**Wafer coat station module: product brief**

**Who needs it, and why**
- Makers of coat and develop tracks need a slide-in station that spins photoresist onto 300 mm wafers (SEMI M1).
- It must coat with either of two resists without a change of hardware.

**What it must do**
- Spin at 500 to 3,000 rpm, with ramps of 10,000 rpm/s.
- Wet the wafer with solvent before the resist. Strip a rim 2 to 6 mm wide. Rinse the back and bevel.
- Coat 40 wafers an hour. The recipe takes 60 s and the robot 6 s.
- Deliver resist at 23 ± 0.5 °C, in shots up to 1.5 ml.
- Keep resist from drying in idle outlets.
- Hold and report a 100 ml leak at the valves.

**Where it goes**
- Bay 1,050 wide, 850 deep and 380 mm high, with everything at its highest. Loose supply tails don't count. Above that, 150 mm are free for lifting parts out.
- Neighbours stand on both sides. Service is from a 700 mm aisle in front, with the module in place.
- Mass: 65 kg at most.
- Cleanroom at 20 to 25 °C, with filtered air from above. Liquids: resist, PGMEA, PGME.
- Parts fouled by resist come out for washing without tools.

**What it meets**
- Shelf: two tracks 30 mm wide, 600 mm between centres.
- Robot: from the rear, 240 to 280 mm above the shelf, placing within 1 mm. It needs 15 mm free under the wafer.
- Rear: two 55 mm exhaust ducts, 1.5 m³/min together; one 22 mm drain and three 6 mm ones.
- Supplies: 200 V 5 A; 24 V 4 A; air 5 bar; vacuum −80 kPa; water 23 °C, 1 l/min; resists and solvent pumped at 2 bar.

**Business**
- 200 modules a year.
- Works cost up to €18,000, with tooling spread over five years.
- We are a machining and sheet-metal shop. Our mills reach 500 mm across, and two fitters build each module.

## Design

**What the wafer asks of the spindle**

I start with the ramp. A wafer weighs 128 g, so its inertia is ½ × 0.128 × 0.15² = 0.00144 kg·m². At 10,000 rpm/s, or 1,047 rad/s², it takes 1.5 N·m. Rotor and chuck add roughly 0.4. A frameless servo motor rated at 2.4 N·m and 750 W covers that, and 1.9 N·m at 3,000 rpm is 600 W at the shaft. The module then draws some 900 W, and 200 V at 5 A gives 1,000 VA. The amplifier's power factor isn't in that, so its peak current has to be worked out.

A belt drive would let me use an ordinary motor standing beside the spindle. It would also put a rubbing belt under the wafer and leave a second shaft to carry. I mount the rotor on the spindle itself. The shaft is then free at its foot, and vacuum enters there through a 3 mm bore. The lip seal runs on an 8 mm neck, at π × 8 × 50 = 1.3 m/s at 3,000 rpm. On the 20 mm bearing seat it would run at 3.1 m/s, and dry.

The chuck is PEEK, 120 mm across, with concentric lands. About 9,500 mm² lies under vacuum, so 0.08 N/mm² grips with 760 N. With friction of 0.1 at a 40 mm radius that holds 3 N·m, twice what the wafer needs. A chuck wider than 145 mm would run into the lift pins, which stand on a 150 mm circle. Three pins on one yoke rise 50 mm on a 20 mm air cylinder, which pushes 157 N at 5 bar.

**Getting liquid there and air away**

The wafer's underside is 210 mm above the shelf. An airflow ring of 304 mm bore surrounds it, its edge about 0.3 mm above the wafer's face. An inner cup puts its lip 1.2 mm below the wafer. Liquid runs outward into a trough; air turns under the inner cup's skirt, over a dividing wall and into two ducts. At the cup's narrowest outlet, 44.8 mm, half of 1.5 m³/min moves at 7.9 m/s.

Dispensing and edge stripping get separate arms, so that one can start while the other goes home. Swinging arms would work, but each would need its own swivel bearing, and the strip's width would depend on an angle. I use straight scans: both towers share one 520 mm rail, and millimetres of travel are millimetres of strip width. A 20-tooth, 3 mm belt pulley moves 60 mm a turn, so a full motor step is 0.3 mm and microsteps divide it. A buffer between the towers keeps them apart.

The nozzle arm needs a settable height, so it lifts on a 2 mm lead screw, which also holds it when power fails. The edge arm needs only up and down; a 16 mm cylinder does that. The screw is slow, 25 mm/s, but all the moves of a cycle add up to about 14 s, and the brief leaves 24.

Between wafers the three nozzles hang through a lid, 7.5 mm above solvent that runs over a weir. Just before the nozzles, their tubes pass through a water-tempered block. More water runs through the motor's top flange; 1 l/min carries 70 W for each kelvin.

**Electronics with neighbours on both sides**

Under the deck the boards would be shielded, but reaching them would mean lifting out cups and deck. On a side panel they would face a neighbour. So they go into a box 85 mm deep across the front, hinged at its right end. It swings 90° until a slotted stay stops it, and the looms pass through windows beside the hinges. The seven liquid valves stand outside the left panel over their own tray with a leak sensor.

**What the shop can make**

The base is 680 × 580 × 10 mm. In aluminium it weighs 10.6 kg; in steel it would weigh 31 and break the mass limit. It is wider than our mills reach, so I buy ground plate, keep its faces and have it routed; the edge holes are tapped in a jig. What needs a true seat, the scan rail, gets its own bed, 640 mm long and 110 mm deep, to be milled in one set-up. Its depth suits our mills' 500 mm across; their travel lengthwise has to be checked.

Posts, towers and arms are milled aluminium, and the spindle housings turned, with related seats cut in one chucking. The shaft is 17-4PH, ground between centres. Panels, deck, covers and box are laser-cut and bent 304. The box's ends are welded in, because no brake punch reaches under its return lips.

The cups decide themselves on cost. Turning the outer cup from polypropylene plate starts with a 14 kg disc and ends with under 1 kg. Over five years there are 1,000 of each, so outer cup, inner cup and cover are moulded, with draft. The airflow ring's section is too thick to mould well; it is turned from a sawn ring. Nozzle heads are PCTFE, the three dispense nozzles PFA and baths PTFE, all for the solvents.

I buy motors, encoder, amplifier, bearings, seals, rails, belts, cylinders, valves, manifold, sensors, camera, hinges and supply chain.

**Building it**

The base takes posts, pillars, motor frame and pin cylinder, then its runners. The spindle is built on the bench and lowered in, its lead dropping into a slot in the frame. Yoke, scan bed, rail, carriages, belts and towers follow; then amplifier, deck with baths, cup base, cups and chuck; then arms, camera, panels and front wall; then tray and valves. One fitter can fill the electrical box on the bench meanwhile. It is hung last but for the supply chain.

**Check against the brief**

- Speed and ramp: met by calculation; the drive is set for 4,000 rpm, and the ramp needs 1.9 of 2.4 N·m.
- Two resists, pre-wet, back and bevel rinse: met, each with its own valve.
- Rim strip: met; the jet reaches 7 mm in from the edge, and the scan sets the 2 to 6 mm asked. A wafer placed 1 mm off centre shifts the strip by as much; whether that is allowed must be asked of the buyer.
- 40 wafers an hour: met by calculation, 60 + 6 + 14 = 80 s of 90.
- Resist temperature: missed in a room at 20 °C; to be tested once mended. The tempered 110 mm of tube holds 0.78 ml, but each shot begins with liquid that stood beyond it, and a larger shot also draws on tube at room temperature. The water must reach the nozzle head and temper 1.5 ml, which fills 212 mm of such tube; what stood in the nozzle itself must first be shot into the bath. A longer block would weigh on the arm.
- Idle outlets: solvent vapour is provided; drying is to be tested.
- Valve leak: met; the tray holds about 150 ml below its lowest hole, and the 100 ml asked stand 3 mm deep, round the foot of the sensor that reports them.
- Bay: met, against 1,050 mm in width, 850 in depth and 380 in height. Width is 861 mm over the rigid parts when shut, about 895 with the looms, and 932 with the box open, depth about 770, height 342 with the nozzle arm raised.
- Aisle: met for the boards; the open box reaches 613 mm forward, of 700. Missed for the servo amplifier, which lies under the deck, and for the mains fuses in the rear panel. Both must move into the box, under a cover against shock; room and cooling there have to be worked out. Missed too for the pin cylinder and its guide rods, whose screws sit in the base's underside; they must be fixed from above. The supply chain curls round the box's free end and must first be straightened by hand, which is the price of bringing the supplies in there.
- Mass: estimated at 55 kg dry, of 65, to be weighed.
- Cleanroom and liquids: nothing slides directly over the wafer, and the wetted materials are chosen for these solvents; particles are to be tested.
- Washing: met for cover, airflow ring and cups. The bevel nozzles tilt and slide back 38 mm by hand, inside the inner cup's bore, and the cups lift out over the parked arms, which takes about 415 of the 530 mm up to the ceiling. Missed for the resist nozzles and their bath, which need tools. The nozzles must seal at 2 bar when tightened by hand, and the bath needs hand screws and quick couplings.
- Robot: met. The wafer is handed over at 257 mm, between the 240 and 280 given, with 21 mm free beneath where 15 are needed, and the ring leaves 2 mm round it for a placing error of 1.
- Shelf, ducts, drain and supplies: met for the shelf, with 30 mm runners at 600 mm, and for the rear, with two 55 mm pipes, one of 22 mm and three 6 mm drain unions. The 24 V feeds take 2 + 0.7 + 0.5 = 3.2 of 4 A. The 200 V peak is open; the other supplies are used as given.
- Cost: not costed; parts, hours and tooling have to be priced against the €18,000 before release. Moulded cups, bent sheet, routed plate and the shared scan rail serve it.

One more weak spot is the deck's open well under the cups. Without a rim, a spill outside the cups would creep under them and through to the base. These solvents burn, and the 200 V amplifier stands there, on one plate with the rinse tees, which can leak as well. So rims of strip and tube, 10 mm high, are welded round the well and the four tube holes; the outer cup clears the well's rim by 3 mm. A notch in the well for the pin cylinder's upper fitting would reach under the cup, where a rim has no room. The cylinder therefore stands 0.5 mm deep in the base, which keeps that fitting 0.75 mm below the deck. Whether the deck's screw holes seep is to be tested.

The rims neither stop a leak nor help against the tees. Deck and base still need a leak sensor each, to shut the liquid valves; their inputs on the boards and the way of their cables have to be worked out.

**Before release**

Five changes are not in the model that follows yet: tempering up to the nozzle head, the move of amplifier and fuses, resist nozzles and bath that come out by hand, pin cylinder and guide rods fixed from above, and the two leak sensors. All hold up its release, and the leak sensors and the amplifier's move even a first run with solvent.

design.py (build123d, millimetres) builds the pieces and their assembly, and ends with product, the parts list, where each made piece names the folder of its shop programs. Its other words: bodies: what moves as one, the first standing still; joins: how the copies of a body hold; joints: a tree, each at 0 in the pose drawn; stops: copies that meet at the end of a range; loops: pins that close a linkage; couples: gears, screws, belts and cables; order: each copy with the way it comes from, and how far; show: about six seconds of the product at work; along: threaded on before the wire is fixed; part_of: the larger machine; yearly: how many are made in a year; spec: the ratings, loads, sizes and flows of such a product; drives: what moves each axis; tools: tool points with their payload; unit: two parts of one bought reducer or screw; harnesses: wires and cables with their ends, holds and runs, cut to length. Part 1 of 7:

FILE: design.py
"""Resist coat station for 300 mm wafers, with two resist nozzles: a slide-in module of a coat and develop track."""

from itertools import accumulate, cycle
from math import atan2, cos, degrees, dist, pi, radians, sin, tan

from build123d import *


UP, DOWN, LEFT, RIGHT, FRONT, BACK = (0, 0, 1), (0, 0, -1), (-1, 0, 0), (1, 0, 0), (0, -1, 0), (0, 1, 0)
SIDES = (-1, 1)
CUT = Mode.SUBTRACT
STANDING = (Align.CENTER, Align.CENTER, Align.MIN)


def grid(xs, ys, zs):
    """Every point that the three coordinates, or lists of coordinates, give."""
    xs, ys, zs = (v if isinstance(v, (tuple, list)) else (v,) for v in (xs, ys, zs))
    return [(x, y, z) for x in xs for y in ys for z in zs]


def pair(half, centre=0):
    return (centre - half, centre + half)


def inset(span, by):
    return (span[0] + by, span[1] - by)


def row(count, pitch, centre=0):
    return [centre + (k - (count - 1) / 2) * pitch for k in range(count)]


def circle(d, count, start, z):
    return [(d / 2 * cos(radians(start + k * 360 / count)), d / 2 * sin(radians(start + k * 360 / count)), z) for k in range(count)]


def moved(points, x=0, y=0, z=0):
    return [(p[0] + x, p[1] + y, p[2] + z) for p in points]


def through(place, points):
    """Points given in a place's coordinates, as they lie outside it."""
    return [tuple((place * Pos(*p)).position) for p in points]


# Screws
CLEAR = {2: 2.2, 3: 3.4, 4: 4.5, 5: 5.5, 6: 6.6}
PITCH = {2: 0.4, 3: 0.5, 4: 0.7, 5: 0.8, 6: 1}
COUNTERBORE = {2: 4, 3: 6.5, 4: 8, 5: 10, 6: 11}
SINK = {3: 3.5, 4: 4.5, 5: 5.5, 6: 6.5}  # its depth
CAP_HEAD = {2: (3.8, 1.5), 3: (5.5, 2.5), 4: (7, 3), 5: (8.5, 4), 6: (10, 5)}  # diameter, key
BUTTON_HEAD = {3: (5.7, 1.65, 2), 4: (7.6, 2.2, 2.5), 5: (9.5, 2.75, 3)}  # diameter, height, key
CLINCH = {3: (4.2, 6.3, 1.5)}  # hole, diameter, height
SPRING_WASHER = {3: (3.1, 6.2, 0.8), 4: (4.1, 7.6, 0.9), 5: (5.1, 9.2, 1.2)}  # DIN 127 B: bore, diameter, thickness
SERRATED_T, LUG_T = 0.8, 2  # serrated washers, and the fixing lugs of bought units
LOW_SHOULDER, SHOULDER_D = 2.4, 6  # shoulder screws
SUNK_HEAD = 2.24  # ISO 10642, in thread diameters
AIR_PORT, LIQUID_PORT, PORT_DEPTH = 5, 6, 7  # M5 and M6
TIGHT, TIGHT_IN_PLASTIC = 0.02, 0.05  # by which the hole for a bought pin is under size
LEAD_IN = 0.3

# Frame
HALF = 340
FLOOR = 5  # underside of base and box
BASE_T = 10
BASE_TOP = FLOOR + BASE_T
BASE_Y = (100, 680)
CUP_X, CUP_Y = -20, 440  # the wafer's axis
PANEL_T = 1.5
WALL_TOP, WALL_ROOF = 262, 11
WALL_NOTCH, WALL_NOTCH_R = (-312, 185), 6  # the supply chain passes left of and above this corner
POST_T, POST_Y = 15, (BASE_Y[0], 212)
POST_X = HALF - POST_T / 2
CHAIN_POST_TOP, HINGE_POST_RAKE_Y = 175, 140
DECK_Z, DECK_RIM, DECK_FRONT = 100, 116, 216
DECK_TOP = DECK_Z + PANEL_T
PILLAR_D, PILLAR_H, PILLAR_THREAD = 16, DECK_Z - BASE_TOP, 11
RUNNER_X, RUNNER_W, RUNNER_SCREW_Y, RUNNER_HOLE, RUNNER_POCKET = 300, 30, (150, 390, 630), 8, 16
EDGE_Z, RIM_Z = FLOOR + BASE_T / 2, 111  # rows of panel screws
POST_SCREWS = grid(pair(POST_X), (130, 192), FLOOR)
WALL_BASE_SCREWS = grid(row(5, 135), BASE_Y[0], EDGE_Z)
WALL_POST_Z = {-1: (70, 140), 1: (70, 140, 200)}
SIDE_BASE_Y, SIDE_RIM_Y = (280, 460, 640), (380, 640)
REAR_BASE_X, REAR_RIM_X = row(4, 170), row(3, 280)
AMPLIFIER_AT, AMPLIFIER_SIZE, AMPLIFIER_LUG = (236, 530, BASE_TOP), (130, 150, 60), 80
UNIONS = {"nozzle bath": (-270, 28), "EBR bath": (48, 28), "vacuum": (-7, 55), "air": (19, 55), "gutter": (-85, 28)}  # x and z in the rear panel
UNION_THREAD = 12
EARTH_SCREWS = grid((275, 190), 635, BASE_TOP) + [(293, 438, BASE_TOP)]  # for the inlet, the amplifier and the box
INLET_AT, INLET_D, INLET_SCREW, INLET_FLANGE_T = (236, BASE_Y[1] + PANEL_T, 60), 24, 13, 3
INLET_SCREWS = grid(pair(INLET_SCREW, INLET_AT[0]), INLET_AT[1], pair(INLET_SCREW, INLET_AT[2]))
FUSES, FUSE_D, FUSE_DEPTH, PANEL_EARTH = grid((174, 196), INLET_AT[1], INLET_AT[2]), 12.5, 27, (262, BASE_Y[1], 26)
HOST_SOCKETS = {"lines": (288, 78, 47), "bus": (288, 45, 25)}  # x, z and screw pitch; D-sub 25 and 9, IEC 60807-3
JACK_SCREWS = [p for x, z, pitch in HOST_SOCKETS.values() for p in grid(pair(pitch / 2, x), BASE_Y[1], z)]
BUNDLE_PORT = ((220, 335), (32, 88), 24)  # y, z and corner radius of the opening in the right panel
TRIM_T, TRIM_LAP = 0.8, 1.6
DECK_TRIM_X = (-330, -100)  # where the coil of hoses sweeps the deck's front rim
TUBE_PORT, TUBE_PORT_SIZE = (265, 92), (70, 13)  # y and z of the slot from the valve tray
VENTS, VENT_SIZE = [(y, 52) for y in row(12, 12, AMPLIFIER_AT[1])], (50, 5)  # beside the amplifier
DECK_WELL_D = 230
WELL_RIM_D, HOLE_RIM_D, SPILL_RIM_T, SPILL_RIM_H = 231, 22, 1.5, 10  # inner diameters, thickness and height

# Spindle, about the wafer's axis
WAFER_D, WAFER_T, WAFER_Z = 300, 0.775, 210  # SEMI M1
CHUCK_D, CHUCK_FOOT, CHUCK_GROOVE_Z, CHUCK_CHANNEL_R, CHUCK_CHANNEL_W, CHUCK_SCREW_Z = 120, 178, WAFER_Z - 0.5, 49, 3, WAFER_Z - 6
CHUCK_LANDS, CHUCK_LAND_W = (15, 30, 45, CHUCK_D / 2), 2  # their outer radii
FRAME_OD, FRAME_ID, FRAME_SPIGOT, FRAME_PILOT_Z, FRAME_WINDOW_Z, FRAME_WINDOW_W, FRAME_WINDOW_R = 124, 102, 106, 130, (28, 84), 44, 8
FLANGE_Z, FLANGE_SPIGOT, SPIGOT_H, SHAFT_WAY = (150, 167), 40, 2, 21
HOUSING_D, HOUSING_FOOT = 100, 84
FRAME_BOLTS, HOUSING_BOLTS, SEAL_BOLTS, ENCODER_BOLTS, CUP_BASE_BOLTS = (113, 4, 45), (92.5, 4, 0), (76, 4, 45), (49, 2, 90), (108, 4, 12)  # circle, count, first angle
BEARING_BORE, BEARING_OD, BEARING_W = 20, 42, 12  # 6004
BEARING_Z = (90, FLANGE_Z[0])
PRELOAD_GAP = 1.5
STATOR_OD, STATOR_ID, STATOR_H, STATOR_Z = 85, 63, 23, 112
LEAD_OUT_D, LEAD_OUT_Z, LEAD_OUT_ANGLE = 8, STATOR_Z + STATOR_H + 5, -78  # the motor's leads
LEAD_OUT_WAY = circle(2, 1, LEAD_OUT_ANGLE, 0)[0]
LEAD_SLOT_W, LEAD_SLOT_FLOOR = 12, LEAD_OUT_Z - 6
ROTOR_OD, ROTOR_ID, ROTOR_H, ROTOR_Z = 61.8, 51, 27, 110
HUB_COLLAR = 3
SHAFT_D, SHAFT_BORE, SHAFT_Z, SHAFT_THREAD = 25, 3, (51, 200), 10
NOSE_D, NOSE_Z, NOSE_GROOVE_D, NOSE_GROOVE_Z, DRIVE_PIN, DRIVE_PIN_D, DRIVE_SLOT_TOP = 15, 181, 12.6, (193, 195), (0, 3.2, 185), 3, 187
ENCODER_D, ENCODER_H, ENCODER_BORE, ENCODER_COLLAR, ENCODER_EAR_T = 40, 15, 12, 5, 3
ENCODER_SET_SCREW = (ENCODER_BORE / 2 + 3, 0, ENCODER_COLLAR / 2)
SEAL_BORE, SEAL_OD, SEAL_W, SEAL_TIGHT, SEAL_Z = 8, 22, 7, 0.08, 55  # ISO 16589-1
SHAFT_SEATS = {  # ground: diameter, from, to
    "seal": (SEAL_BORE, SHAFT_Z[0] + 1.5, SEAL_Z + SEAL_W + 1),
    "encoder": (ENCODER_BORE - 0.02, HOUSING_FOOT - ENCODER_H - ENCODER_COLLAR, BEARING_Z[0] - 1),
    "lower bearing": (BEARING_BORE + 0.01, BEARING_Z[0], BEARING_Z[0] + BEARING_W),
    "hub": (SHAFT_D + 0.04, ROTOR_Z - HUB_COLLAR, ROTOR_Z + ROTOR_H),
    "upper bearing": (BEARING_BORE + 0.01, BEARING_Z[1], BEARING_Z[1] + BEARING_W),
    "chuck": (NOSE_D - 0.02, NOSE_Z, SHAFT_Z[1] - 1.5),
}
SEAL_HOUSING_FOOT, SEAL_FLANGE_D, SEAL_FLANGE_T, ENCODER_OUTLET_D, ENCODER_OUTLET_Z = 38, 88, 5, 10, 72
VACUUM_WELL_D, VACUUM_WELL_Z, VACUUM_PORT_Z, VACUUM_PORT_Y = 16, 42, 46, -30
PASSAGE_D = AIR_PORT - PITCH[AIR_PORT]
WATER_X, WATER_Y, WATER_Z, WATER_RUN, PLUG_SEAT_D = 30, -50, 158, 83, 10
WATER_PORTS, WATER_PLUG = grid(pair(WATER_X), WATER_Y, WATER_Z), (49, WATER_X, WATER_Z)
CUP_BASE_D, CUP_BASE_TOP = 234, 175
GUTTER_D, GUTTER_W, GUTTER_FLOOR = 219, 8, CUP_BASE_TOP - 3
GUTTER_DRAIN = circle(GUTTER_D, 1, 120, FLANGE_Z[1])

# Lift pins
PIN_CIRCLE, PIN_D, PIN_TOP, PIN_TIP_H, PIN_STROKE = 150, 5, 207, 8, 50
LIFT_PINS, YOKE_W, YOKE_MOUTH_Y = (PIN_CIRCLE, 3, 90), 18, -46
PIN_CYLINDER = dict(bore=20, stroke=PIN_STROKE, side=35.5, length=87, pitch=22, screw=5, rod=10, out=6, tip=6)  # ISO 21287
PIN_CYLINDER_Y, PIN_CYLINDER_SINK, PIN_GAP = 92, 0.5, WAFER_Z - PIN_TOP  # sunk, so that its upper fitting clears the deck
YOKE_Z, YOKE_T = BASE_TOP - PIN_CYLINDER_SINK + PIN_CYLINDER["length"] + PIN_CYLINDER["out"], 6
PIN_SHANK, PIN_THREAD, PIN_WAY, PIN_TIP_BORE, PIN_TIP_SEAT = PIN_TOP - PIN_TIP_H - YOKE_Z - YOKE_T, 7, 7, 2.5, 4.5
PIN_RING_D, PIN_RING_Z = 2.2, pair(0.5, PIN_SHANK + 1.7)  # a groove that the tip settles into
GUIDE_X, GUIDE_Y, GUIDE_D, GUIDE_SEAT, GUIDE_L = 32, 88, 8, 3, 153
BUSH_D, BUSH_L, BUSH_FLANGE_T, BUSH_SCREWS = 15, 24, 5, grid(0, pair(12), 0)
REED_SIDE, REED_L, REED_DEPTH, REED_SCREW = 4, 22, 2.8, (2, 0, 8)
REED_LEAD, REED_LEAD_WAY = (4, 0, -7), Vector(1, 0, -1).normalized()

# Cup
CUP_R, CUP_WALL, CUP_RIM, CUP_TOP, CUP_MOUTH_R = 214, 3, 200, 236, 180
CUP_DRAFT, CUP_FILLET, SEAT_FILLET = 1.1, 1.2, 0.8
CUP_INNER_R, DIVIDER_R, DIVIDER_TOP, CUP_SPIGOT_L = 118, (179, 180.2), 155, 12
LIP_R, LIP_Z = 144, WAFER_Z - 1.2
DRIP_EDGE, SKIRT_EDGE = (108, 186), (202, 132)  # radius and z of the inner cup's two rims
COVER_LIP, COVER_EDGE = (CUP_MOUTH_R - 0.2, CUP_TOP - 6), (CUP_R + 2.2, CUP_RIM - 8)  # and of the cover's
RING_R, RING_EDGE_Z, RING_RISE, RING_SLOPE = (152, 196), 211.4, 14, 30
RING_PIN_D, RING_PIN_R, RING_PIN_Z, RING_PIN_ANGLES = 4, 184.5, CUP_RIM - 2, (30, 150, 270)
EXHAUST_R, EXHAUST_D, EXHAUST_WALL, EXHAUST_Z = 150, 55, 2, 55
DRAIN_R, DRAIN_ANGLE, DRAIN_D, DRAIN_WALL, DRAIN_Z, DRAIN_BEND, DRAIN_FALL = 196, 60, 22, 1.5, 28, 40, 2
DRAIN_X, DRAIN_Y = DRAIN_R * cos(radians(DRAIN_ANGLE)), DRAIN_R * sin(radians(DRAIN_ANGLE))
STUB_END = BASE_Y[1] + 25
DRAIN_KNEE = DRAIN_Z + (BASE_Y[1] - CUP_Y - DRAIN_Y) * tan(radians(DRAIN_FALL))
EXHAUST_BORE, DRAIN_BORE = EXHAUST_D - 2 * EXHAUST_WALL, DRAIN_D - 2 * DRAIN_WALL
CUP_SPIGOTS = ((grid(pair(EXHAUST_R), 0, DECK_TOP), EXHAUST_BORE), ([(DRAIN_X, DRAIN_Y, DECK_TOP)], DRAIN_BORE))
SOCKET_FOOT, SOCKET_GROOVE_Z, SOCKET_GROOVE, SOCKET_CORD = 90, (94, 97.2), 1.6, 2.5
JETS, JET_SPIGOT, JET_FOOT, JET_H = circle(192, 2, 135, CUP_BASE_TOP), 10, FLANGE_Z[1] - CUP_BASE_TOP, 25
JET_BORE, JET_BORE_TOP, JET_ORIFICE = 3, 20, 1
FEEDS, FEED_COLLAR = grid((80, -80), 52, CUP_BASE_TOP), 2  # where the bevel nozzles' solvent passes the cup base
BEVEL_ANGLES = (0, 180)
BEVEL_RAIL, BEVEL_RAIL_W, BEVEL_RAIL_H, BEVEL_RAIL_SCREWS, BEVEL_RAIL_SINK = (22, 100), 10, 9, (27, 93), 4
BEVEL_PIN_R, BEVEL_PIN_Z, BEVEL_SLIDE, BEVEL_TILT = 76, 5, 38, 9
BEVEL_SLIDER, BEVEL_TRACK_W, BEVEL_TRACK_Z = (-3.5, 9.5), 5, 1.5
BEVEL_ARM_T, BEVEL_ARM_W, BEVEL_FORK_W, BEVEL_PORT_R, BEVEL_NOZZLE_R, BEVEL_TIP_R = 8, 12, 18, 112, 131, 140
BEVEL_PIN_D, BEVEL_TOOTH_Z, BEVEL_RELIEF_Z, BEVEL_PASSAGE_D, BEVEL_PASSAGE_Z, BEVEL_SOCKET_D = 3, 7, 10, 2.5, 12, 5.5
BEVEL_NOZZLE_H, BEVEL_NOZZLE_BORE, BEVEL_SPIGOT_L, BEVEL_PLUG_L, BEVEL_JET_D, BEVEL_JET_Z, BEVEL_JET_RISE = 12, 2, 3.5, 6, 0.6, 9, 30
BEVEL_JET_WAY = (cos(radians(BEVEL_JET_RISE)), 0, sin(radians(BEVEL_JET_RISE)))  # it meets the wafer 3.4 inside its edge
BEVEL_NOZZLE_SCREWS, BEVEL_NOZZLE_SINK = grid(-5.5, pair(3.2), BEVEL_NOZZLE_H), 6
JET_NOTCH, JET_NOTCH_DEPTH = (12, 5), 3
BEVEL_SEAT_R, BEVEL_SEAT_Z, BEVEL_SEAT_DRAFT = (100, BEVEL_TIP_R + 0.5), CUP_BASE_TOP + BEVEL_RAIL_H - 0.5, 3
FIBRE_HEADS = circle(2 * (BEVEL_RAIL[1] + 2.2), 2, BEVEL_ANGLES[0], FLANGE_Z[1])  # each sees the tooth of a seated bevel arm

# Scan units
BED_X, BED_Y, BED_T, BED_SINK = 320, (104, 214), 8, 5
BED_TOP = BASE_TOP + BED_T
BED_SCREWS = grid(row(3, 290), 116, BED_TOP) + grid((-180, 0, 180), 204, BED_TOP)
BED_DOWELS, BED_DOWEL_D, BED_DOWEL_SEAT = grid(pair(200), 116, BASE_TOP), 5, 6
RAIL_W, RAIL_H, RAIL_PITCH, RAIL_SINK = 15, 10, 40, 4.5  # miniature profile rail 15
RAIL_EDGE_W, RAIL_EDGE_H = 5, 2  # the machined edge that a rail is pushed against
BLOCK_W, BLOCK_L, BLOCK_H, BLOCK_HOLES = 32, 58.8, 16, 25
SCAN_RAIL_L, SCAN_RAIL_X, SCAN_Y = 520, 15, 160
NOZZLE_X, EBR_X = -206, 229  # the towers, parked
NOZZLE_SCAN, EBR_SCAN, NOZZLE_LIFT, EBR_LIFT = (-2, 270), (-104, 2), (-2, 40), (0, 30)
TOWER_W = 46
BELT_Y = 35  # behind the rail
CARRIAGE_Z, CARRIAGE_T = BED_TOP + BLOCK_H, 8
CARRIAGE_TOP = CARRIAGE_Z + CARRIAGE_T
BELT_PITCH, BELT_W, BELT_BACK, BELT_LAND, BELT_TOOTH, PULLEY_TEETH = 3, 9, 0.8, 0.38, 1.15, 20  # HTD 3M
PULLEY_R = PULLEY_TEETH * BELT_PITCH / (2 * pi)
PULLEY_FACE, PULLEY_FLANGE, PULLEY_HUB = 10.3, 1.2, 7.5
PULLEY_SCREW_Z = -PULLEY_FACE / 2 - PULLEY_FLANGE - PULLEY_HUB / 2
PULLEY_Z = CARRIAGE_TOP + BELT_BACK + PULLEY_R
MOTOR_X, IDLER_X = (-255, 282), (81, 108)
STEPPER_SIDE, STEPPER_HOLES, STEPPER_PILOT = 42.3, 31, 22  # NEMA 17
MOTOR_BRACKET_T, IDLER_BRACKET_T, BRACKET_FOOT = 4, 6, 6
IDLER_SEAT = SCAN_Y + BELT_Y - BED_Y[1] + IDLER_BRACKET_T
MOTOR_FOOT_SCREWS, IDLER_FOOT_SCREWS = grid(pair(17), -16, BRACKET_FOOT), grid(0, (-28, -14), BRACKET_FOOT)
BUFFER_D, BUFFER_H, BUFFER_Y = 15, 24, 136
BUFFER_X = [x + side * (TOWER_W + BUFFER_D) / 2 for x, side in ((NOZZLE_X + NOZZLE_SCAN[0], -1), (NOZZLE_X + NOZZLE_SCAN[1], 1), (EBR_X + EBR_SCAN[1], 1))]
SENSOR_H = 10
SCAN_SENSORS = grid((NOZZLE_X - 10, EBR_X + 10), SCAN_Y + 20, BED_TOP)
SCAN_COVER_Z, COVER_T = 71, 1
SCAN_COVER_Y = {"front": (102, 130), "rear": (144, 206)}
SCAN_COVER_SCREW_Y, SCAN_COVER_SCREW_Z = {"front": (109, 123), "rear": (155, 185)}, 80

# Towers: x from the tower's middle, y from the scan rail
CLAMP_X, CLAMP_W, CLAMP_H, CLAMP_SCREW, CLAMP_GROOVE = 13.5, 20, 6, 8.5, 1.1
CLAMP_TEETH, CLAMP_TOOTH_W, CLAMP_TOOTH_R, CLAMP_TOOTH_Z = row(7, BELT_PITCH, -1), 2, 0.75, 2.4
LIFT_POST_T, COLUMN_T, SHELF_T, SHELF_W, ARM_T = 10, 10, 8, 44, 8
LIFT_POST_Y, LIFT_POST_TOP = pair(LIFT_POST_T / 2, -23), 240
LIFT_POST_SCREWS = grid(pair(14), sum(LIFT_POST_Y) / 2, CARRIAGE_Z)
LIFT_RAIL_L, LIFT_RAIL_Z, LIFT_SLIDE_Z = 110, 177, 154
LIFT_STOP_D, LIFT_STOP_SEAT = 6, 7
LIFT_STOP = (12, LIFT_POST_Y[1], LIFT_SLIDE_Z + BLOCK_L / 2 + NOZZLE_LIFT[1] + LIFT_STOP_D / 2)
LIFT_SENSOR = (-19.7, LIFT_POST_Y[1], 136)
LIFT_AXIS_Y, LEAD_SCREW_L, LEAD = 25, 130, 2
SHELF_Z = pair(SHELF_T / 2, 114)
SHELF_SCREWS = grid(pair(11), LIFT_POST_Y[0], sum(SHELF_Z) / 2)
EBR_CYLINDER = dict(bore=16, stroke=EBR_LIFT[1], side=29, length=65, pitch=18, screw=4, rod=8, out=4.5, tip=4)
LIFT_BLOCK_Z, LIFT_BLOCK_T = SHELF_Z[1] + EBR_CYLINDER["length"] + EBR_CYLINDER["out"], 10
COLUMN_W, COLUMN_Y = 36, (LIFT_POST_Y[1] + BLOCK_H, LIFT_POST_Y[1] + BLOCK_H + COLUMN_T)
COLUMN_SCREWS = grid(pair(BLOCK_HOLES / 2), COLUMN_Y[1], pair(BLOCK_HOLES / 2, LIFT_SLIDE_Z))
LIFT_BLOCK_SCREWS = grid(pair(9), COLUMN_Y[0], LIFT_BLOCK_Z + LIFT_BLOCK_T / 2)
NUT_SEAT_D, NUT_FLANGE_T, NUT_SCREWS = 10.5, 3.5, grid(pair(8), LIFT_AXIS_Y, LIFT_BLOCK_Z)
TOWER_COVER_Z, TOWER_COVER_BACK, TOWER_SEAM, TOWER_SCREW_Z = (75, 244), 49, LIFT_AXIS_Y + 8, (95, 215)
ARM_Z = pair(ARM_T / 2, 266)
ARM_SCREWS = grid(pair(10), sum(COLUMN_Y) / 2, ARM_Z[1])

# Arms and baths
ARM_X, ARM_W = -66, 28  # the nozzle arm runs beside its tower
REACH = CUP_Y - SCAN_Y
HEAD_HALF, HEAD_FOOT, HEAD_TONGUE_Z, HEAD_BORE = 12, 238, 250, 2.5
HEAD_SCREWS = grid(pair(7), -22, ARM_Z[1])
NOZZLE_PITCH, NOZZLE_TIP, NOZZLE_COLLAR, NOZZLE_FLATS, NOZZLE_STUD, NOZZLE_RELIEF = 14, 216, 5, 8, 6, (4.7, 1.6)
NOZZLES, NOZZLE_HEAD_HALF = row(3, NOZZLE_PITCH), 22  # resist, prewet, resist
NOZZLE_BORE, RESIST_ORIFICE, PREWET_ORIFICE, ORIFICE_L = 2, 1.5, 1, 8
NEEDLE_TIP, NEEDLE_D, NEEDLE_WALL, NEEDLE_SEAT, NEEDLE_KNEE, NEEDLE_AIM, NEEDLE_BEND = 214, 2.1, 0.7, 10, 7, 30, 6
NEEDLE_HOLE, NEEDLE_SCREW_Z, NEEDLE_SCREW_L, NEEDLE_SEAL_D, NEEDLE_SEAL_Z = 2.2, HEAD_FOOT + 3, 10, 3.7, HEAD_FOOT + 7
NEEDLE_X, EBR_RINSE = -8, -100  # at this scan the jet strips 3 mm of the wafer's rim, at full scan 7
NEEDLE_END = (NEEDLE_KNEE * tan(radians(NEEDLE_AIM)), 0, NEEDLE_TIP - HEAD_FOOT)
CAP_W, CAP_Y, CAP_TOP, CAP_SLOPE, CAP_ROOF = 32, (-39, 14), 302, 14, 286
CAP_SCREWS, CAP_SINK = grid(pair(9), -16, ARM_Z[1]), 13
CAP_SLOT, CAP_SLOT_Z, CAP_SLOT_DEPTH = (28, 5), 281, 8
HOLDER_Y, HOLDER_TOP, HOLDER_SLOPE = (-10, 245), 302, 20
HOLDER_SCREWS = grid(ARM_X + ARM_W / 2, row(3, 85, 140), sum(ARM_Z) / 2)
JACKET_Y, JACKET_HALF, JACKET_H = (-180, -70), 13, 27  # before the nozzle head
JACKET_PORTS, JACKET_TUBES, JACKET_SCREWS = grid(pair(6.5), JACKET_Y[0], 19), grid(row(3, 9), JACKET_Y[0], 9), grid(4.5, inset(JACKET_Y, 15), 0)
JACKET_PLUG, JACKET_TUBE_BORE, JACKET_RUN = (-JACKET_HALF, JACKET_Y[1] - 10, JACKET_PORTS[0][2]), 5.5, JACKET_Y[1] - JACKET_Y[0] - 6
BATH_X = (NOZZLE_X + ARM_X, EBR_X)
BATH_Z, BATH_H, BATH_HALF, BATH_EAR, BATH_EAR_T, BATH_LID_T = DECK_TOP + PILLAR_H, 39, (30, 18), 28, 10, 4
BATH_INLET, BATH_OUTLET, EBR_OUTLET = (-16, -BATH_HALF[1], 27), (-16, BATH_HALF[1], 17), (18, 0, 12)
BATH_WEIR, BATH_WEIR_Y, BATH_TRAPS, BATH_CORNER_R, BATH_MOUTH_D, EBR_WELL = 22, (3, 5), (16, 12), 3.2, 11, 8
BATH_LID_SCREWS = grid(pair(26), 0, BATH_H)
BATH_PILLARS = grid(BATH_X, pair(BATH_EAR, CUP_Y), DECK_TOP)
DECK_PILLARS = grid(pair(315), (236, 448, 660), BASE_TOP) + grid(pair(110, CUP_X), 236, BASE_TOP) + [(-45, 660, BASE_TOP)]
DECK_GROMMETS, GROMMET_HOLE = [(305, 390, DECK_Z), (-288, 515, DECK_Z), (292, 430, DECK_Z), (-300, 600, DECK_Z)], 14
RINSE_TEES, TEE_ARM, TEE_D, TEE_EYE = [(-110, 385, BASE_TOP), (-150, 345, BASE_TOP)], 17, 10, (0, -9, 4)  # back rinse, bevel rinse
SCOPE_AT, SCOPE_H, SCOPE_DIP, SCOPE_T = (-255, 620, DECK_TOP), 148, 9, 4
SCOPE_PLACE = Pos(*SCOPE_AT) * Rot(0, 0, degrees(atan2(CUP_Y - SCOPE_AT[1], CUP_X - SCOPE_AT[0])))
SCOPE_SEAT = Pos(0, 0, SCOPE_H) * Rot(0, SCOPE_DIP, 0)
SCOPE_FOOT_SCREWS, SCOPE_SCREWS = grid(20, 0, 0), grid((16, 34), 0, 0)  # it is aimed about its one foot screw
BASE_PILLARS = DECK_PILLARS + moved(through(SCOPE_PLACE, SCOPE_FOOT_SCREWS), z=BASE_TOP - DECK_TOP)

# Valve station
TRAY_X, TRAY_Y, TRAY_Z, TRAY_T = (-482, -HALF - PANEL_T), (100, 330), (74, 87), 2
TRAY_SCREWS, TRAY_REAR_SCREW = grid(-HALF, (135, 200), 94), [(-HALF, 315, 94)]
LEAK_SCREW = (-408, TRAY_Y[0], 82.8)
VALVE_RAIL_X, VALVE_RAIL_W, VALVE_RAIL_T, VALVE_RAIL_TOP, VALVE_ROWS = -473, 44, 3, 104, (130, 240)
VALVE_RAIL_SCREW = 14
VALVE_W, VALVE_PITCH, VALVE_TILT, VALVE_BRACKET_T, VALVES_IN_ROW = 20, 26.5, 45, 2, (3, 4)
VALVE_X = [-451 + k * VALVE_PITCH for k in range(max(VALVES_IN_ROW))]
VALVE_FEET = [(x, y, VALVE_RAIL_TOP) for y, count in zip(VALVE_ROWS, VALVES_IN_ROW) for x in reversed(VALVE_X[:count])]
VALVE_SEAT = Pos(0, 49, 37) * Rot(VALVE_TILT, 0, 0)
VALVE_SCREWS, VALVE_FOOT_SCREWS = grid(-VALVE_W / 2, pair(14), 9), grid(-17.5, pair(14), 0)
VALVE_TIE_RODS, VALVE_KNOBS = grid(pair(6), pair(21), 18), grid(0, pair(11.5), 56)
TUBE_TAGS = [((-409, 92, 143), UP), ((-432, 92, 143), UP), ((-474, 102, 134), (-0.5, 0, 0.87))]  # the middle of each pair of pilot tubes, and their way
PILOT_PORTS, PILOT_RISE, PILOT_WAY, PILOT_L = grid(-6, (0, 22), 62), 6, Vector(-0.45, -0.88, 0.1).normalized(), 11

# Supply chain: a closed energy chain that curls round the box's left end
CHAIN_PITCH, CHAIN_BEND, CHAIN_BENDS = 26, 15, (5, 5, 5, 5, 15, 15, 15)  # what a link allows, and how they lie
CHAIN_H, CHAIN_W, CHAIN_SIDE, CHAIN_LID, CHAIN_CHEEK, CHAIN_PIN, CHAIN_PLAY = 33, 62, 5, 2.5, 12.5, 8, 0.1
CHAIN_ROOT, CHAIN_RISE, CHAIN_ROLL, CHAIN_HEADING = (-362, 142, 234), 5, 18, 255
CHAIN_ANCHOR = Pos(*CHAIN_ROOT) * Rot(-CHAIN_RISE, 0, 0) * Rot(0, -CHAIN_ROLL, 0) * Rot(0, 0, CHAIN_HEADING)
CHAIN_PLACES = list(accumulate(CHAIN_BENDS, lambda place, bend: place * Pos(CHAIN_PITCH, 0, 0) * Rot(0, 0, bend), initial=CHAIN_ANCHOR))
CHAIN_TIE_X = (4, CHAIN_PITCH - 5)
ANCHOR_SCREWS = grid(8, pair(8), -CHAIN_W / 2)
CHAIN_BRACKET_T, CHAIN_BRACKET_X, CHAIN_BRACKET_Y = 4, -HALF + POST_T, -6
CHAIN_BRACKET_DROP = (CHAIN_ROOT[0] - CHAIN_BRACKET_X) * tan(radians(CHAIN_ROLL)) + (CHAIN_W / 2 + CHAIN_BRACKET_T) / cos(radians(CHAIN_ROLL))
CHAIN_BRACKET_PLACE = Pos(CHAIN_BRACKET_X, *CHAIN_ROOT[1:]) * Rot(-CHAIN_RISE, 0, 0) * Pos(0, CHAIN_BRACKET_Y, -CHAIN_BRACKET_DROP)
CHAIN_BRACKET_SCREWS = grid(0, pair(9), -52)

# Electrical box: its back is the mirror panel, its open side shuts on the front wall
BOX_H, BOX_D, BOX_T, BOX_LIP, BOX_WIDE_LIP, MITRE_GAP = 260, 85, 1.2, 12, 17, 0.3
BOX_TOP = FLOOR + BOX_H
BOX_WINDOWS, BOX_WINDOW_Y, BOX_WINDOW_R = ((18, 78), (92, 142), (160, 250)), (22, 66), 8  # on the hinge side
LIP_HOLES = grid((292, 0, -292), BOX_D, BOX_TOP - 6.5) + grid((HALF - 7, 7 - HALF), BOX_D, 107)
NOTICE_SIZE, NOTICE_T, NOTICE_AT = (178, 151), 0.3, (-7, 0, 141)
STILE_T, STILE_Y, STILE_REACH = 2.5, 12, 14
HINGE_X, HINGE_Y, HINGE_Z, HINGE_D, HINGE_H, HINGE_LEAF, BOX_SWING = 355, 95, (35, 235), 17, 54, 3, 90
HINGE_BOX_Y, HINGE_POST_Y, HINGE_SCREW = 76, 116, 14
STAY_BOX, STAY_BASE, STAY_W, STAY_T, STAY_BUSH_D, DOUBLER_T = (288, 72), (60, 110), 20, 2, 8, 4
STAY_OPEN = through(Pos(HINGE_X, HINGE_Y) * Rot(0, 0, BOX_SWING), [(STAY_BOX[0] - HINGE_X, STAY_BOX[1] - HINGE_Y, 0)])[0][:2]
DOUBLER_X, DOUBLER_Y, STAY_DOUBLER_Y = HALF - BOX_T - DOUBLER_T, (4, 81), 32
CORD_D, CORD_CLAMP, CORD_CLAMP_W, CORD_CLAMP_T, CORD_CLAMP_REACH = 4.5, (300, 43, FLOOR + BOX_T + DOUBLER_T), 10, 1.3, 10  # grips the 24 V cable
CATCH_Z, CATCH_SCREW_Y, CATCH_T = 49, (110, 130), 13
BUMPER_AT, BUMPER_SIDE, BUMPER_H = (-HALF, 75, 85), 12.7, 7.6
CHASSIS_Y, CHASSIS_X, CHASSIS_Z = 7, (-319, 322), (19, 251)
ANGLE_Y, ANGLE_REACH = 13, 21
ANGLE_PLACES = [Pos(x, 0, FLOOR + BOX_T) for x in row(3, 308)] + [Pos(x, 0, BOX_TOP - BOX_T) * Rot(0, 180, 0) for x in pair(308)]
BOARD_T, BOARD_R, BOARD_HOLE = 1.6, 2, 3.2
DSUB_PEG, MICRO_FIT_PITCH, MICRO_FIT_PEG = 9.1, 3, (2.15, 4.6)  # lying sockets' pegs, from the end pins and the board's edge
SHIELD_X, SHIELD_Y = (-285, -257), 72
MANIFOLD_PLATE_Y = CHASSIS_Y + 15
MANIFOLD_FACE = MANIFOLD_PLATE_Y + PANEL_T
MANIFOLD_PLATE_HOLES = [(x, z) for x in (-236, -160) for z in (32, 228)] + [(-110, 100)]
MANIFOLD_PLATE_SPARES = [(-189, 62), (-205, 62), (-205, 50)]  # for an optional valve
MANIFOLD_PLATE_Z, MANIFOLD_PLATE_STEPS = (25, 46, 108, 156, 236), (-147, -70, -25, -104)  # its stepped edge: the levels, and its x between them
DIN_X, DIN_Z, DIN_W, DIN_H, DIN_SLOTS, DIN_SLOT_PITCH = (-244, -29), 131, 35, 7.5, 15, 12.5  # IEC 60715
DIN_SCREWS = grid((DIN_X[0] + 6, DIN_X[1] - 6), MANIFOLD_FACE, DIN_Z)
MANIFOLD_X, MANIFOLD_W, MANIFOLD_DEPTH, MANIFOLD_Z, STATIONS, STATION_PITCH = -164, 124, 46, (-46, 31), 8, 10.3
STATION_X, PORT_ROWS, SUPPLY_X = row(STATIONS, STATION_PITCH, -2)[::-1], (38, 24), 49
STATION_FITTING, SUPPLY_FITTING = dict(stud=5, d=9.4, length=10, tube=4), dict(stud=6, d=12.5, length=15, tube=6)
PORT_Z, SUPPLY_Z = (MANIFOLD_Z[1] + fitting["length"] for fitting in (STATION_FITTING, SUPPLY_FITTING))
SPARE_PORTS = ((0, 0), (4, 0))  # station and port
FIBRE_AMPLIFIER_AT, FIBRE_AMPLIFIER_SCREWS = (-77, MANIFOLD_FACE, 76), grid((-30, -6), 0, -9)
VACUUM_VALVE_AT, VACUUM_VALVE_T, VACUUM_VALVE_SCREWS = (-115, CHASSIS_Y, 34), 22, grid(pair(7, 14), 0, 0)
VACUUM_VALVE_PORTS = grid(36, (6, 16), 0)  # to the chuck, from the host
VACUUM_TEE = Pos(-16, CHASSIS_Y, VACUUM_VALVE_AT[2]) * Rot(90, 180, 0)
RELAY_AT, RELAY_SCREWS = (1, CHASSIS_Y, 188), grid(0, 0, pair(26))
BOND_SCREW = (312, CHASSIS_Y, 190)
TOP_Y = 52  # the row of fittings in the box's top
CONTROLLERS, CONTROLLER_THREAD = grid(row(4, 11, -191), 65, BOX_TOP) + [(1, TOP_Y, BOX_TOP)], 6  # four speed controllers and the vacuum switch's snubber
CONTROLLER_NECK, CONTROLLER_SEAT = 8, -8
SWITCH_X, SWITCH_SIDE = -59, 32
SOCKET_X, SOCKET_SIZE = 207, (36, 18)
TUBE_BRACKET_X, TUBE_BRACKET_Y = (-240, -92), 22
TUBE_BRACKET_SCREWS, TUBE_TIE_SCREWS = grid((-234, -162), 30, BOX_TOP), grid((-232, -102), TUBE_BRACKET_Y + PANEL_T, 248)
HOST_PLUG_AT, HOST_PLUG_LEAN, HOST_PLUG_L = (414, 75, 1.4), 18, 58

LOOM_REACH, LOOM_SLOT, LOOM_Z, LOOM_T = 36, 31, 151, 2.5  # two brackets hold the air loom outside the box and the middle loom inside it
LOOM_BRACKETS = [Pos(HALF + STILE_T, 58, LOOM_Z), Pos(DOUBLER_X, 33, LOOM_Z) * Rot(0, 0, 180)]

# Nets of each kind of socket, from pin 1 on
LOGIC_24V, DRIVE_24V, SENSOR_24V, VALVE_24V, OPTION_5V, GND = "+24V", "+24V_DRIVE", "+24V_SENSOR", "+24V_VALVE", "+5V_OPTION", "GND"
AXES = {"nozzle scan": "SCAN", "EBR scan": "EBR", "nozzle lift": "LIFT"}
FROM_HOST = ("ROBOT_CLEAR", "WAFER_GIVEN", "EXHAUST_OK", "WATER_OK", "DRAIN_OK", "SOLVENT_OK", "PUMP1_READY", "PUMP2_READY")
TO_HOST = ("UNIT_READY", "UNIT_BUSY", "UNIT_ALARM", "HANDOVER", "WAFER_HELD", "SOLVENT_CALL", "PUMP1_START", "PUMP2_START")
TO_SPIN, FROM_SPIN = ("ARM_PLACED", "BEVELS_SEATED"), ("PINS_CLEAR", "SPIN_STOPPED")
TO_SERVO, FROM_SERVO = ("SERVO_ON", "SERVO_CLEAR"), ("SERVO_READY", "SERVO_ALARM", "ZERO_SPEED", "AT_SPEED")
PENDANT_KEYS = ("KEY_ALLOW", "KEY_SPIN", "KEY_PINS", "KEY_SHOT1", "KEY_SHOT2", "KEY_RINSE")
COILS = [f"COIL_{k + 1}{side}" for k in range(STATIONS) for side in "AB"]
HOST_LINES = (SENSOR_24V, "STOP_LOOP", *FROM_HOST, *TO_HOST, GND, GND)
HOST_BUS = (None, "CAN_L", GND, None, None, None, "CAN_H", None, None)  # CiA 303-1
SPIN_LINK, MAIN_FEED, SPIN_FEED, DRIVER_FEED = ("LINK_A", "LINK_B", GND), (LOGIC_24V, DRIVE_24V, GND, "STOP_LOOP"), (LOGIC_24V, GND, DRIVE_24V, OPTION_5V), (DRIVE_24V, GND)
COMMANDS = {axis: (f"{net}_STEP", GND, f"{net}_DIR", f"{net}_OFF") for axis, net in AXES.items()}

# Boards. A socket has the x and z of its middle, or of its mouth on the board's edge, and its nets; they are J1, J2 and so on in this order.
MAIN_BOARD = dict(name="Main board", x=(22, 290), z=(58, 236), y=CHASSIS_Y + 10, holes=[(27, 63), (88, 63), (176, 63), (285, 63), (285, 141), (285, 231)], sockets={
    "main feed": (250, 122, MAIN_FEED),
    "host lines": (277, 205, HOST_LINES),
    "host bus": (150, 58, HOST_BUS),
    "bus onward": (114, 58, HOST_BUS),
    "scope port": (247, 213, (SENSOR_24V, "SCOPE_A", "SCOPE_B", "SCOPE_TRIGGER", GND, None, None, None, None)),
    "main link": (266, 196, SPIN_LINK),
    "main interlock": (266, 181, TO_SPIN + FROM_SPIN),
    **{f"{axis} command": (266, 165 - 16 * k, COMMANDS[axis]) for k, axis in enumerate(AXES)},
    "bevel input": (250, 106, (SENSOR_24V, "BEVEL1_SEAT", GND, "BEVEL2_SEAT")),
    "vacuum output": (250, 92, (LOGIC_24V, "VACUUM_COIL")),
    **{f"{axis} input": (264 - 14 * k, 76, (SENSOR_24V, f"{net}_HOME", GND)) for k, (axis, net) in enumerate(AXES.items())},
    "EBR down input": (274, 222, (SENSOR_24V, "EBR_DOWN")),
    "EBR up input": (263, 222, (SENSOR_24V, "EBR_UP")),
})
SPIN_BOARD = dict(name="Spin board", x=(22, 236), z=(136, 236), y=MAIN_BOARD["y"] + BOARD_T + 20,
                  holes=[(x, 141) for x in (27, 96, 174, 231)] + [(x, 231) for x in (27, 115, 231)], sockets={
    "spin feed": (174, 236, SPIN_FEED),
    "option feed": (211, 236, 2 * SPIN_FEED),
    "service": (139, 236, ("+3V3", "SWDIO", GND, "SWCLK", GND, "NRST", GND, "TRACE_TX", "TRACE_RX", GND)),
    "pendant port": (201, 136, (*PENDANT_KEYS[::-1], SENSOR_24V, GND, "PENDANT_A", "PENDANT_B", OPTION_5V, GND)),
    "servo control": (143, 136, (SENSOR_24V, GND, *FROM_SERVO, *TO_SERVO, VALVE_24V, GND, VALVE_24V, GND)),  # the last two pairs hold off safe torque off
    "valve outputs": (82, 152, (*COILS[::2], VALVE_24V, *COILS[1::2], VALVE_24V)),
    "servo pulses": (48, 152, (*[f"{line}_{leg}" for line in ("PULSE", "SIGN", "TRACK_A", "TRACK_B", "TRACK_Z") for leg in "PN"], GND, GND)),
    "spin link": (104, 223, SPIN_LINK),
    "spin interlock": (88, 223, TO_SPIN + FROM_SPIN),
    "pins down input": (74, 223, (SENSOR_24V, "PINS_DOWN")),
    "pins up input": (62, 223, (SENSOR_24V, "PINS_UP")),
    "leak input": (50, 212, (SENSOR_24V, "TRAY_DRY", GND)),
    "vacuum input": (35, 217, (SENSOR_24V, "VACUUM_OK", GND)),
})
POWER_BOARD = dict(name="Power board", x=(-102, -27), z=(62, 234), y=CHASSIS_Y + 6, holes=[(x, z) for x in (-97, -32) for z in (67, 229)], sockets={
    "inlet": (-33, 84, ("+24V_HOST", GND)),
    "relay contact": (-33, 98, ("+24V_HOST", "+24V_RELAY")),
    "relay coil": (-56, 214, ("STOP_LOOP", GND)),
    "to main": (-45, 95, MAIN_FEED),
    "to driver": (-55, 95, DRIVER_FEED),
    "to spin": (-37, 204, SPIN_FEED),
})
DRIVER_BOARD = dict(name="Driver board", x=(-299, -245), z=(29, 239), y=CHASSIS_Y + 45, holes=[(x, z) for x in (-250, -294) for z in (35, 134, 233)], sockets={
    "driver feed": (-283, 29, DRIVER_FEED),
    "commands": (-268, 29, sum(COMMANDS.values(), ())),
    **{f"{axis} driver": (-299, 219 - 22 * k, [f"{net}_{phase}" for phase in ("A1", "A2", "B2", "B1")]) for k, (axis, net) in enumerate(AXES.items())},
})

# Tie mounts: what each sticks on, its foot, the way it faces and the way of the bundle
MOUNT_SIDE, MOUNT_H = 15, 5
ARM_MOUNTS = [(BATH_X[0] - 4, 166, ARM_Z[1]), (BATH_X[1], 345, ARM_Z[1])]
ARM_MOUNT_WAYS = ((0.2, 0.98, 0), BACK)
TOWER_MOUNT = (14, LIFT_POST_Y[1], 88)
FLOOR_LANES = {  # x and y on the box's floor, from the chassis outward
    "feed": ((40, 28), (185, 28)),
    "coils": ((-160, 29),),
    "link": ((-215, 44), (-75, 44), (65, 44), (132, 44)),
    "floor": ((-240, 72), (-95, 62), (-15, 62), (110, 62), (255, 48)),
    "front": ((5, 75), (130, 75), (225, 75)),
}
BOX_MOUNTS = {
    **{f"top {k}": ("Box shell", (x, y, BOX_TOP - BOX_T), DOWN, RIGHT) for k, (x, y) in enumerate(((-20, 24), (115, 24), (250, 24), (312, 52)), 1)},
    **{f"roof {k}": ("Box shell", (x, y, BOX_TOP - BOX_T), DOWN, RIGHT) for k, (x, y) in enumerate(((16, 74), (135, 62)), 1)},
    **{f"{name} {k}": ("Box shell", (x, y, FLOOR + BOX_T), UP, RIGHT) for name, spots in FLOOR_LANES.items() for k, (x, y) in enumerate(spots, 1)},
    "end wall": ("Catch end", (BOX_T - HALF, 64, 105), RIGHT, DOWN),
    "between boards": ("Chassis", (6, CHASSIS_Y, 91), BACK, DOWN),
    "under relay": ("Chassis", (-17, CHASSIS_Y, 122), BACK, DOWN),
}
FRAME_MOUNTS = {
    **{f"air {k}": ("Base", (x, 292, BASE_TOP), UP, LEFT) for k, x in enumerate(row(4, -140, 10), 1)},
    **{f"motor {k}": ("Base", (x, 325, BASE_TOP), UP, LEFT) for k, x in enumerate(row(5, -115, 20), 1)},
    **{f"host {k}": ("Base", (x, y, BASE_TOP), UP, way) for k, (x, y, way) in enumerate(((298, 372, (-0.28, 0.96, 0)), (331, 470, BACK), (322, 585, BACK)), 1)},
    **{f"scope {k}": ("Deck", (x, 640, DECK_Z), DOWN, LEFT) for k, x in enumerate(row(4, -130, 5), 1)},
    "spin": ("Base", (110, 352, BASE_TOP), UP, LEFT),
    "pins 1": ("Base", (75, 480, BASE_TOP), UP, BACK),
    "pins 2": ("Base", (56, 548, BASE_TOP), UP, (-0.7, 0.7, 0)),
    "left of bed": ("Base", (-294, 250, BASE_TOP), UP, FRONT),
    "right of bed": ("Base", (200, 240, BASE_TOP), UP, FRONT),
    "bed": ("Scan bed", (-303, 185, BED_TOP), UP, FRONT),
    "post": ("Hinge post", (POST_X, 122, WALL_TOP), UP, LEFT),
    "EBR": ("Front wall", (282, BASE_Y[0], 222), BACK, DOWN),
    **{f"wall {k}": ("Front wall", (x, BASE_Y[0], z), BACK, RIGHT) for k, (x, z) in enumerate(((-245, 84), (-160, 84), (-60, 195)), 1)},
    "tray": ("Valve tray", (-410, 195, TRAY_Z[0] + TRAY_T), UP, FRONT),
    "tray side": ("Valve tray", (-356, 170, TRAY_Z[0] + TRAY_T), UP, FRONT),
    "slot": ("Valve tray", (-368, 262, TRAY_Z[0] + TRAY_T), UP, LEFT),
    "encoder": ("Base", (125, 380, BASE_TOP), UP, RIGHT),
    **{f"vacuum {k}": ("Base", (x, y, BASE_TOP), UP, way) for k, (x, y, way) in enumerate(((93, 415, BACK), (93, 530, BACK), (40, 590, LEFT)), 1)},
    "dispense": ("Chain post", (-HALF, 168, 145), LEFT, UP),
    **{f"solvent {k}": ("Deck", (x, 290, DECK_Z), DOWN, RIGHT) for k, x in enumerate(row(5, 125, -50), 1)},
    "edge rinse": ("Deck", (305, 335, DECK_TOP), UP, FRONT),
    "rinse": ("Base", (-225, 362, BASE_TOP), UP, RIGHT),
    "left jet": ("Base", (-99, 475, BASE_TOP), UP, (0.28, 0.96, 0)),
    "right jet": ("Base", (14, 369, BASE_TOP), UP, RIGHT),
    "left bevel": ("Base", (-121, 463, BASE_TOP), UP, (0.5, 0.87, 0)),
    "bevel 1": ("Base", (2, 345, BASE_TOP), UP, RIGHT),
    "bevel 2": ("Base", (56, 458, BASE_TOP), UP, BACK),
}


# Features


def facing(point, way):
    """The place at a point whose z axis looks along way."""
    return Plane(origin=point, z_dir=way).location


def block(x, y, z, mode=Mode.ADD):
    with Locations((min(x), min(y), min(z))):
        Box(*(abs(b - a) for a, b in (x, y, z)), align=Align.MIN, mode=mode)


def bosses(d, points, way, length, mode=Mode.ADD):
    with Locations(*[facing(p, way) for p in points]):
        Cylinder(d / 2, length, align=STANDING, mode=mode)


def holes(d, points, way, depth):
    bosses(d, points, way, depth, CUT)


def counterbores(thread, points, way, depth, sink=None):
    holes(CLEAR[thread], points, way, depth)
    holes(COUNTERBORE[thread], points, way, sink or SINK[thread])


def countersinks(thread, points, way, depth):
    mouth = SUNK_HEAD * thread / 2
    holes(CLEAR[thread], points, way, depth)
    with Locations(*[facing(p, way) for p in points]):
        Cone(mouth, thread / 2, mouth - thread / 2, align=STANDING, mode=CUT)


def nut_holes(seats, piece=Pos()):
    """For the clinch nuts that stand at these places, in the sheet of a piece that is placed so."""
    with Locations(*[piece.inverse() * seat for seat in seats]):
        holes(CLINCH[3][0], [(0, 0, 0)], DOWN, PANEL_T)


def lead_in(d, point, way):
    with Locations(facing(point, way)):
        Cone(d / 2 + LEAD_IN, d / 2 - LEAD_IN, 2 * LEAD_IN, align=STANDING, mode=CUT)


def across(axis, at):
    """The sketch plane across an axis, and the axis. Sketch coordinates are y, z across X; x, z across Y; x, y across Z."""
    return {"X": (Plane.YZ.offset(at), RIGHT), "Y": (Plane.XZ.offset(-at), BACK), "Z": (Plane.XY.offset(at), UP)}[axis]


def outline(plane, corners):
    """A sketch through corners (u, v) or (u, v, radius)."""
    with BuildSketch(plane) as sketch:
        Polygon(*[c[:2] for c in corners], align=None)
        for u, v, radius in [c for c in corners if len(c) == 3]:
            fillet(sketch.vertices().sort_by_distance((u, v, 0))[0], radius)
    return sketch.sketch


def prism(axis, corners, span, mode=Mode.ADD):
    plane, way = across(axis, min(span))
    extrude(outline(plane, corners), amount=abs(span[1] - span[0]), dir=way, mode=mode)


def slab(axis, u, v, radius, span, mode=Mode.ADD):
    """A rectangle with round corners, extruded."""
    prism(axis, [(u[0], v[0], radius), (u[1], v[0], radius), (u[1], v[1], radius), (u[0], v[1], radius)], span, mode)


def slots(axis, centres, length, width, span, turn=0, mode=CUT):
    plane, way = across(axis, min(span))
    with BuildSketch(plane) as sketch:
        with Locations(*centres):
            SlotOverall(length, width, rotation=turn)
    extrude(sketch.sketch, amount=abs(span[1] - span[0]), dir=way, mode=mode)


def hexagon(flats, span, mode=Mode.ADD):
    prism("Z", [p[:2] for p in circle(flats / cos(pi / 6), 6, 30, 0)], span, mode)


def turned(profile, mode=Mode.ADD):
    """A profile of (radius, z) corners, revolved about z."""
    revolve(outline(Plane.XZ, profile), Axis.Z, mode=mode)


def ring(inner, outer, span, mode=Mode.ADD):
    turned([(inner / 2, span[0]), (outer / 2, span[0]), (outer / 2, span[1]), (inner / 2, span[1])], mode)


def folded(axis, path, t, span):
    """Sheet of thickness t that lies to the left of a path, bent at an inside radius of t."""
    near = [Vector(*p) for p in path]
    ways = [(b - a).normalized() for a, b in zip(near, near[1:])]
    lefts = [Vector(-w.Y, w.X) for w in ways]
    far = [p + (m + n) * (t / (1 + m.dot(n))) for p, m, n in zip(near, [lefts[0], *lefts], [*lefts, lefts[-1]])]
    radii = [(2 * t, t) if a.cross(b).Z > 0 else (t, 2 * t) for a, b in zip(ways, ways[1:])]
    faces = [[(p.X, p.Y, *r[k:k + 1]) for p, r in zip(side, [(), *radii, ()])] for k, side in enumerate((near, far))]
    prism(axis, faces[0] + faces[1][::-1], span)

def bent_tube(points, radius, d, wall):
    with BuildLine() as path:
        FilletPolyline(*points, radius=radius)
    with BuildSketch(Plane(origin=points[0], z_dir=Vector(points[1]) - Vector(points[0]))) as section:
        Circle(d / 2)
        Circle(d / 2 - wall, mode=CUT)
    sweep(section.sketch, path.wire())


def on_cup(points):
    return moved(points, CUP_X, CUP_Y)


def at_depth(spots, y):
    return [(x, y, z) for x, z in spots]


def hinge_screws(x, y):
    return grid(x, y, [z for middle in HINGE_Z for z in pair(HINGE_SCREW, middle)])


def rail_holes(length):
    return row(int((length - 12) // RAIL_PITCH) + 1, RAIL_PITCH)


def square(pitch, z, y=0):
    return grid(pair(pitch / 2), pair(pitch / 2, y), z)


# Frame


def make_base():
    with BuildPart() as base:
        block(pair(HALF), BASE_Y, (FLOOR, BASE_TOP))
        counterbores(6, POST_SCREWS, UP, BASE_T)
        counterbores(5, moved(BASE_PILLARS, z=-BASE_T) + on_cup(circle(*FRAME_BOLTS, FLOOR) + square(PIN_CYLINDER["pitch"], FLOOR, PIN_CYLINDER_Y)), UP, BASE_T)
        counterbores(4, on_cup(grid(pair(GUIDE_X), GUIDE_Y, FLOOR)), UP, BASE_T)
        holes(GUIDE_D, on_cup(grid(pair(GUIDE_X), GUIDE_Y, BASE_TOP)), DOWN, GUIDE_SEAT)
        holes(FRAME_SPIGOT, [(CUP_X, CUP_Y, BASE_TOP)], DOWN, SPIGOT_H)
        pocket = PIN_CYLINDER["side"] / 2 + 0.5
        slab("Z", pair(pocket, CUP_X), pair(pocket, CUP_Y + PIN_CYLINDER_Y), 3, (BASE_TOP - PIN_CYLINDER_SINK, BASE_TOP), CUT)
        holes(BED_DOWEL_D - TIGHT, BED_DOWELS, DOWN, BED_DOWEL_SEAT)
        holes(5, moved(BED_SCREWS, z=-BED_T), DOWN, BASE_T)
        holes(3, moved(RINSE_TEES, *TEE_EYE[:2]), DOWN, BASE_T)
        holes(4, grid(pair(RUNNER_X), RUNNER_SCREW_Y, FLOOR) + grid(AMPLIFIER_AT[0], pair(AMPLIFIER_LUG, AMPLIFIER_AT[1]), FLOOR) + [(*STAY_BASE, FLOOR)], UP, BASE_T)
        holes(4, EARTH_SCREWS, DOWN, BASE_T)
        holes(4, WALL_BASE_SCREWS, BACK, 10)
        holes(4, grid(REAR_BASE_X, BASE_Y[1], EDGE_Z), FRONT, 11)
        for side in SIDES:
            holes(4, grid(side * HALF, SIDE_BASE_Y, EDGE_Z), (-side, 0, 0), 11)
    return base.part


def make_runner():
    """Its screws seat on the base, and leave the plastic room to grow."""
    with BuildPart() as runner:
        slab("Z", pair(RUNNER_W / 2), inset(BASE_Y, 5), 5, (0, FLOOR))
        holes(RUNNER_HOLE, grid(0, RUNNER_SCREW_Y, 0), UP, FLOOR)
        holes(RUNNER_POCKET, grid(0, RUNNER_SCREW_Y, 0), UP, FLOOR - LOW_SHOULDER)
    return runner.part
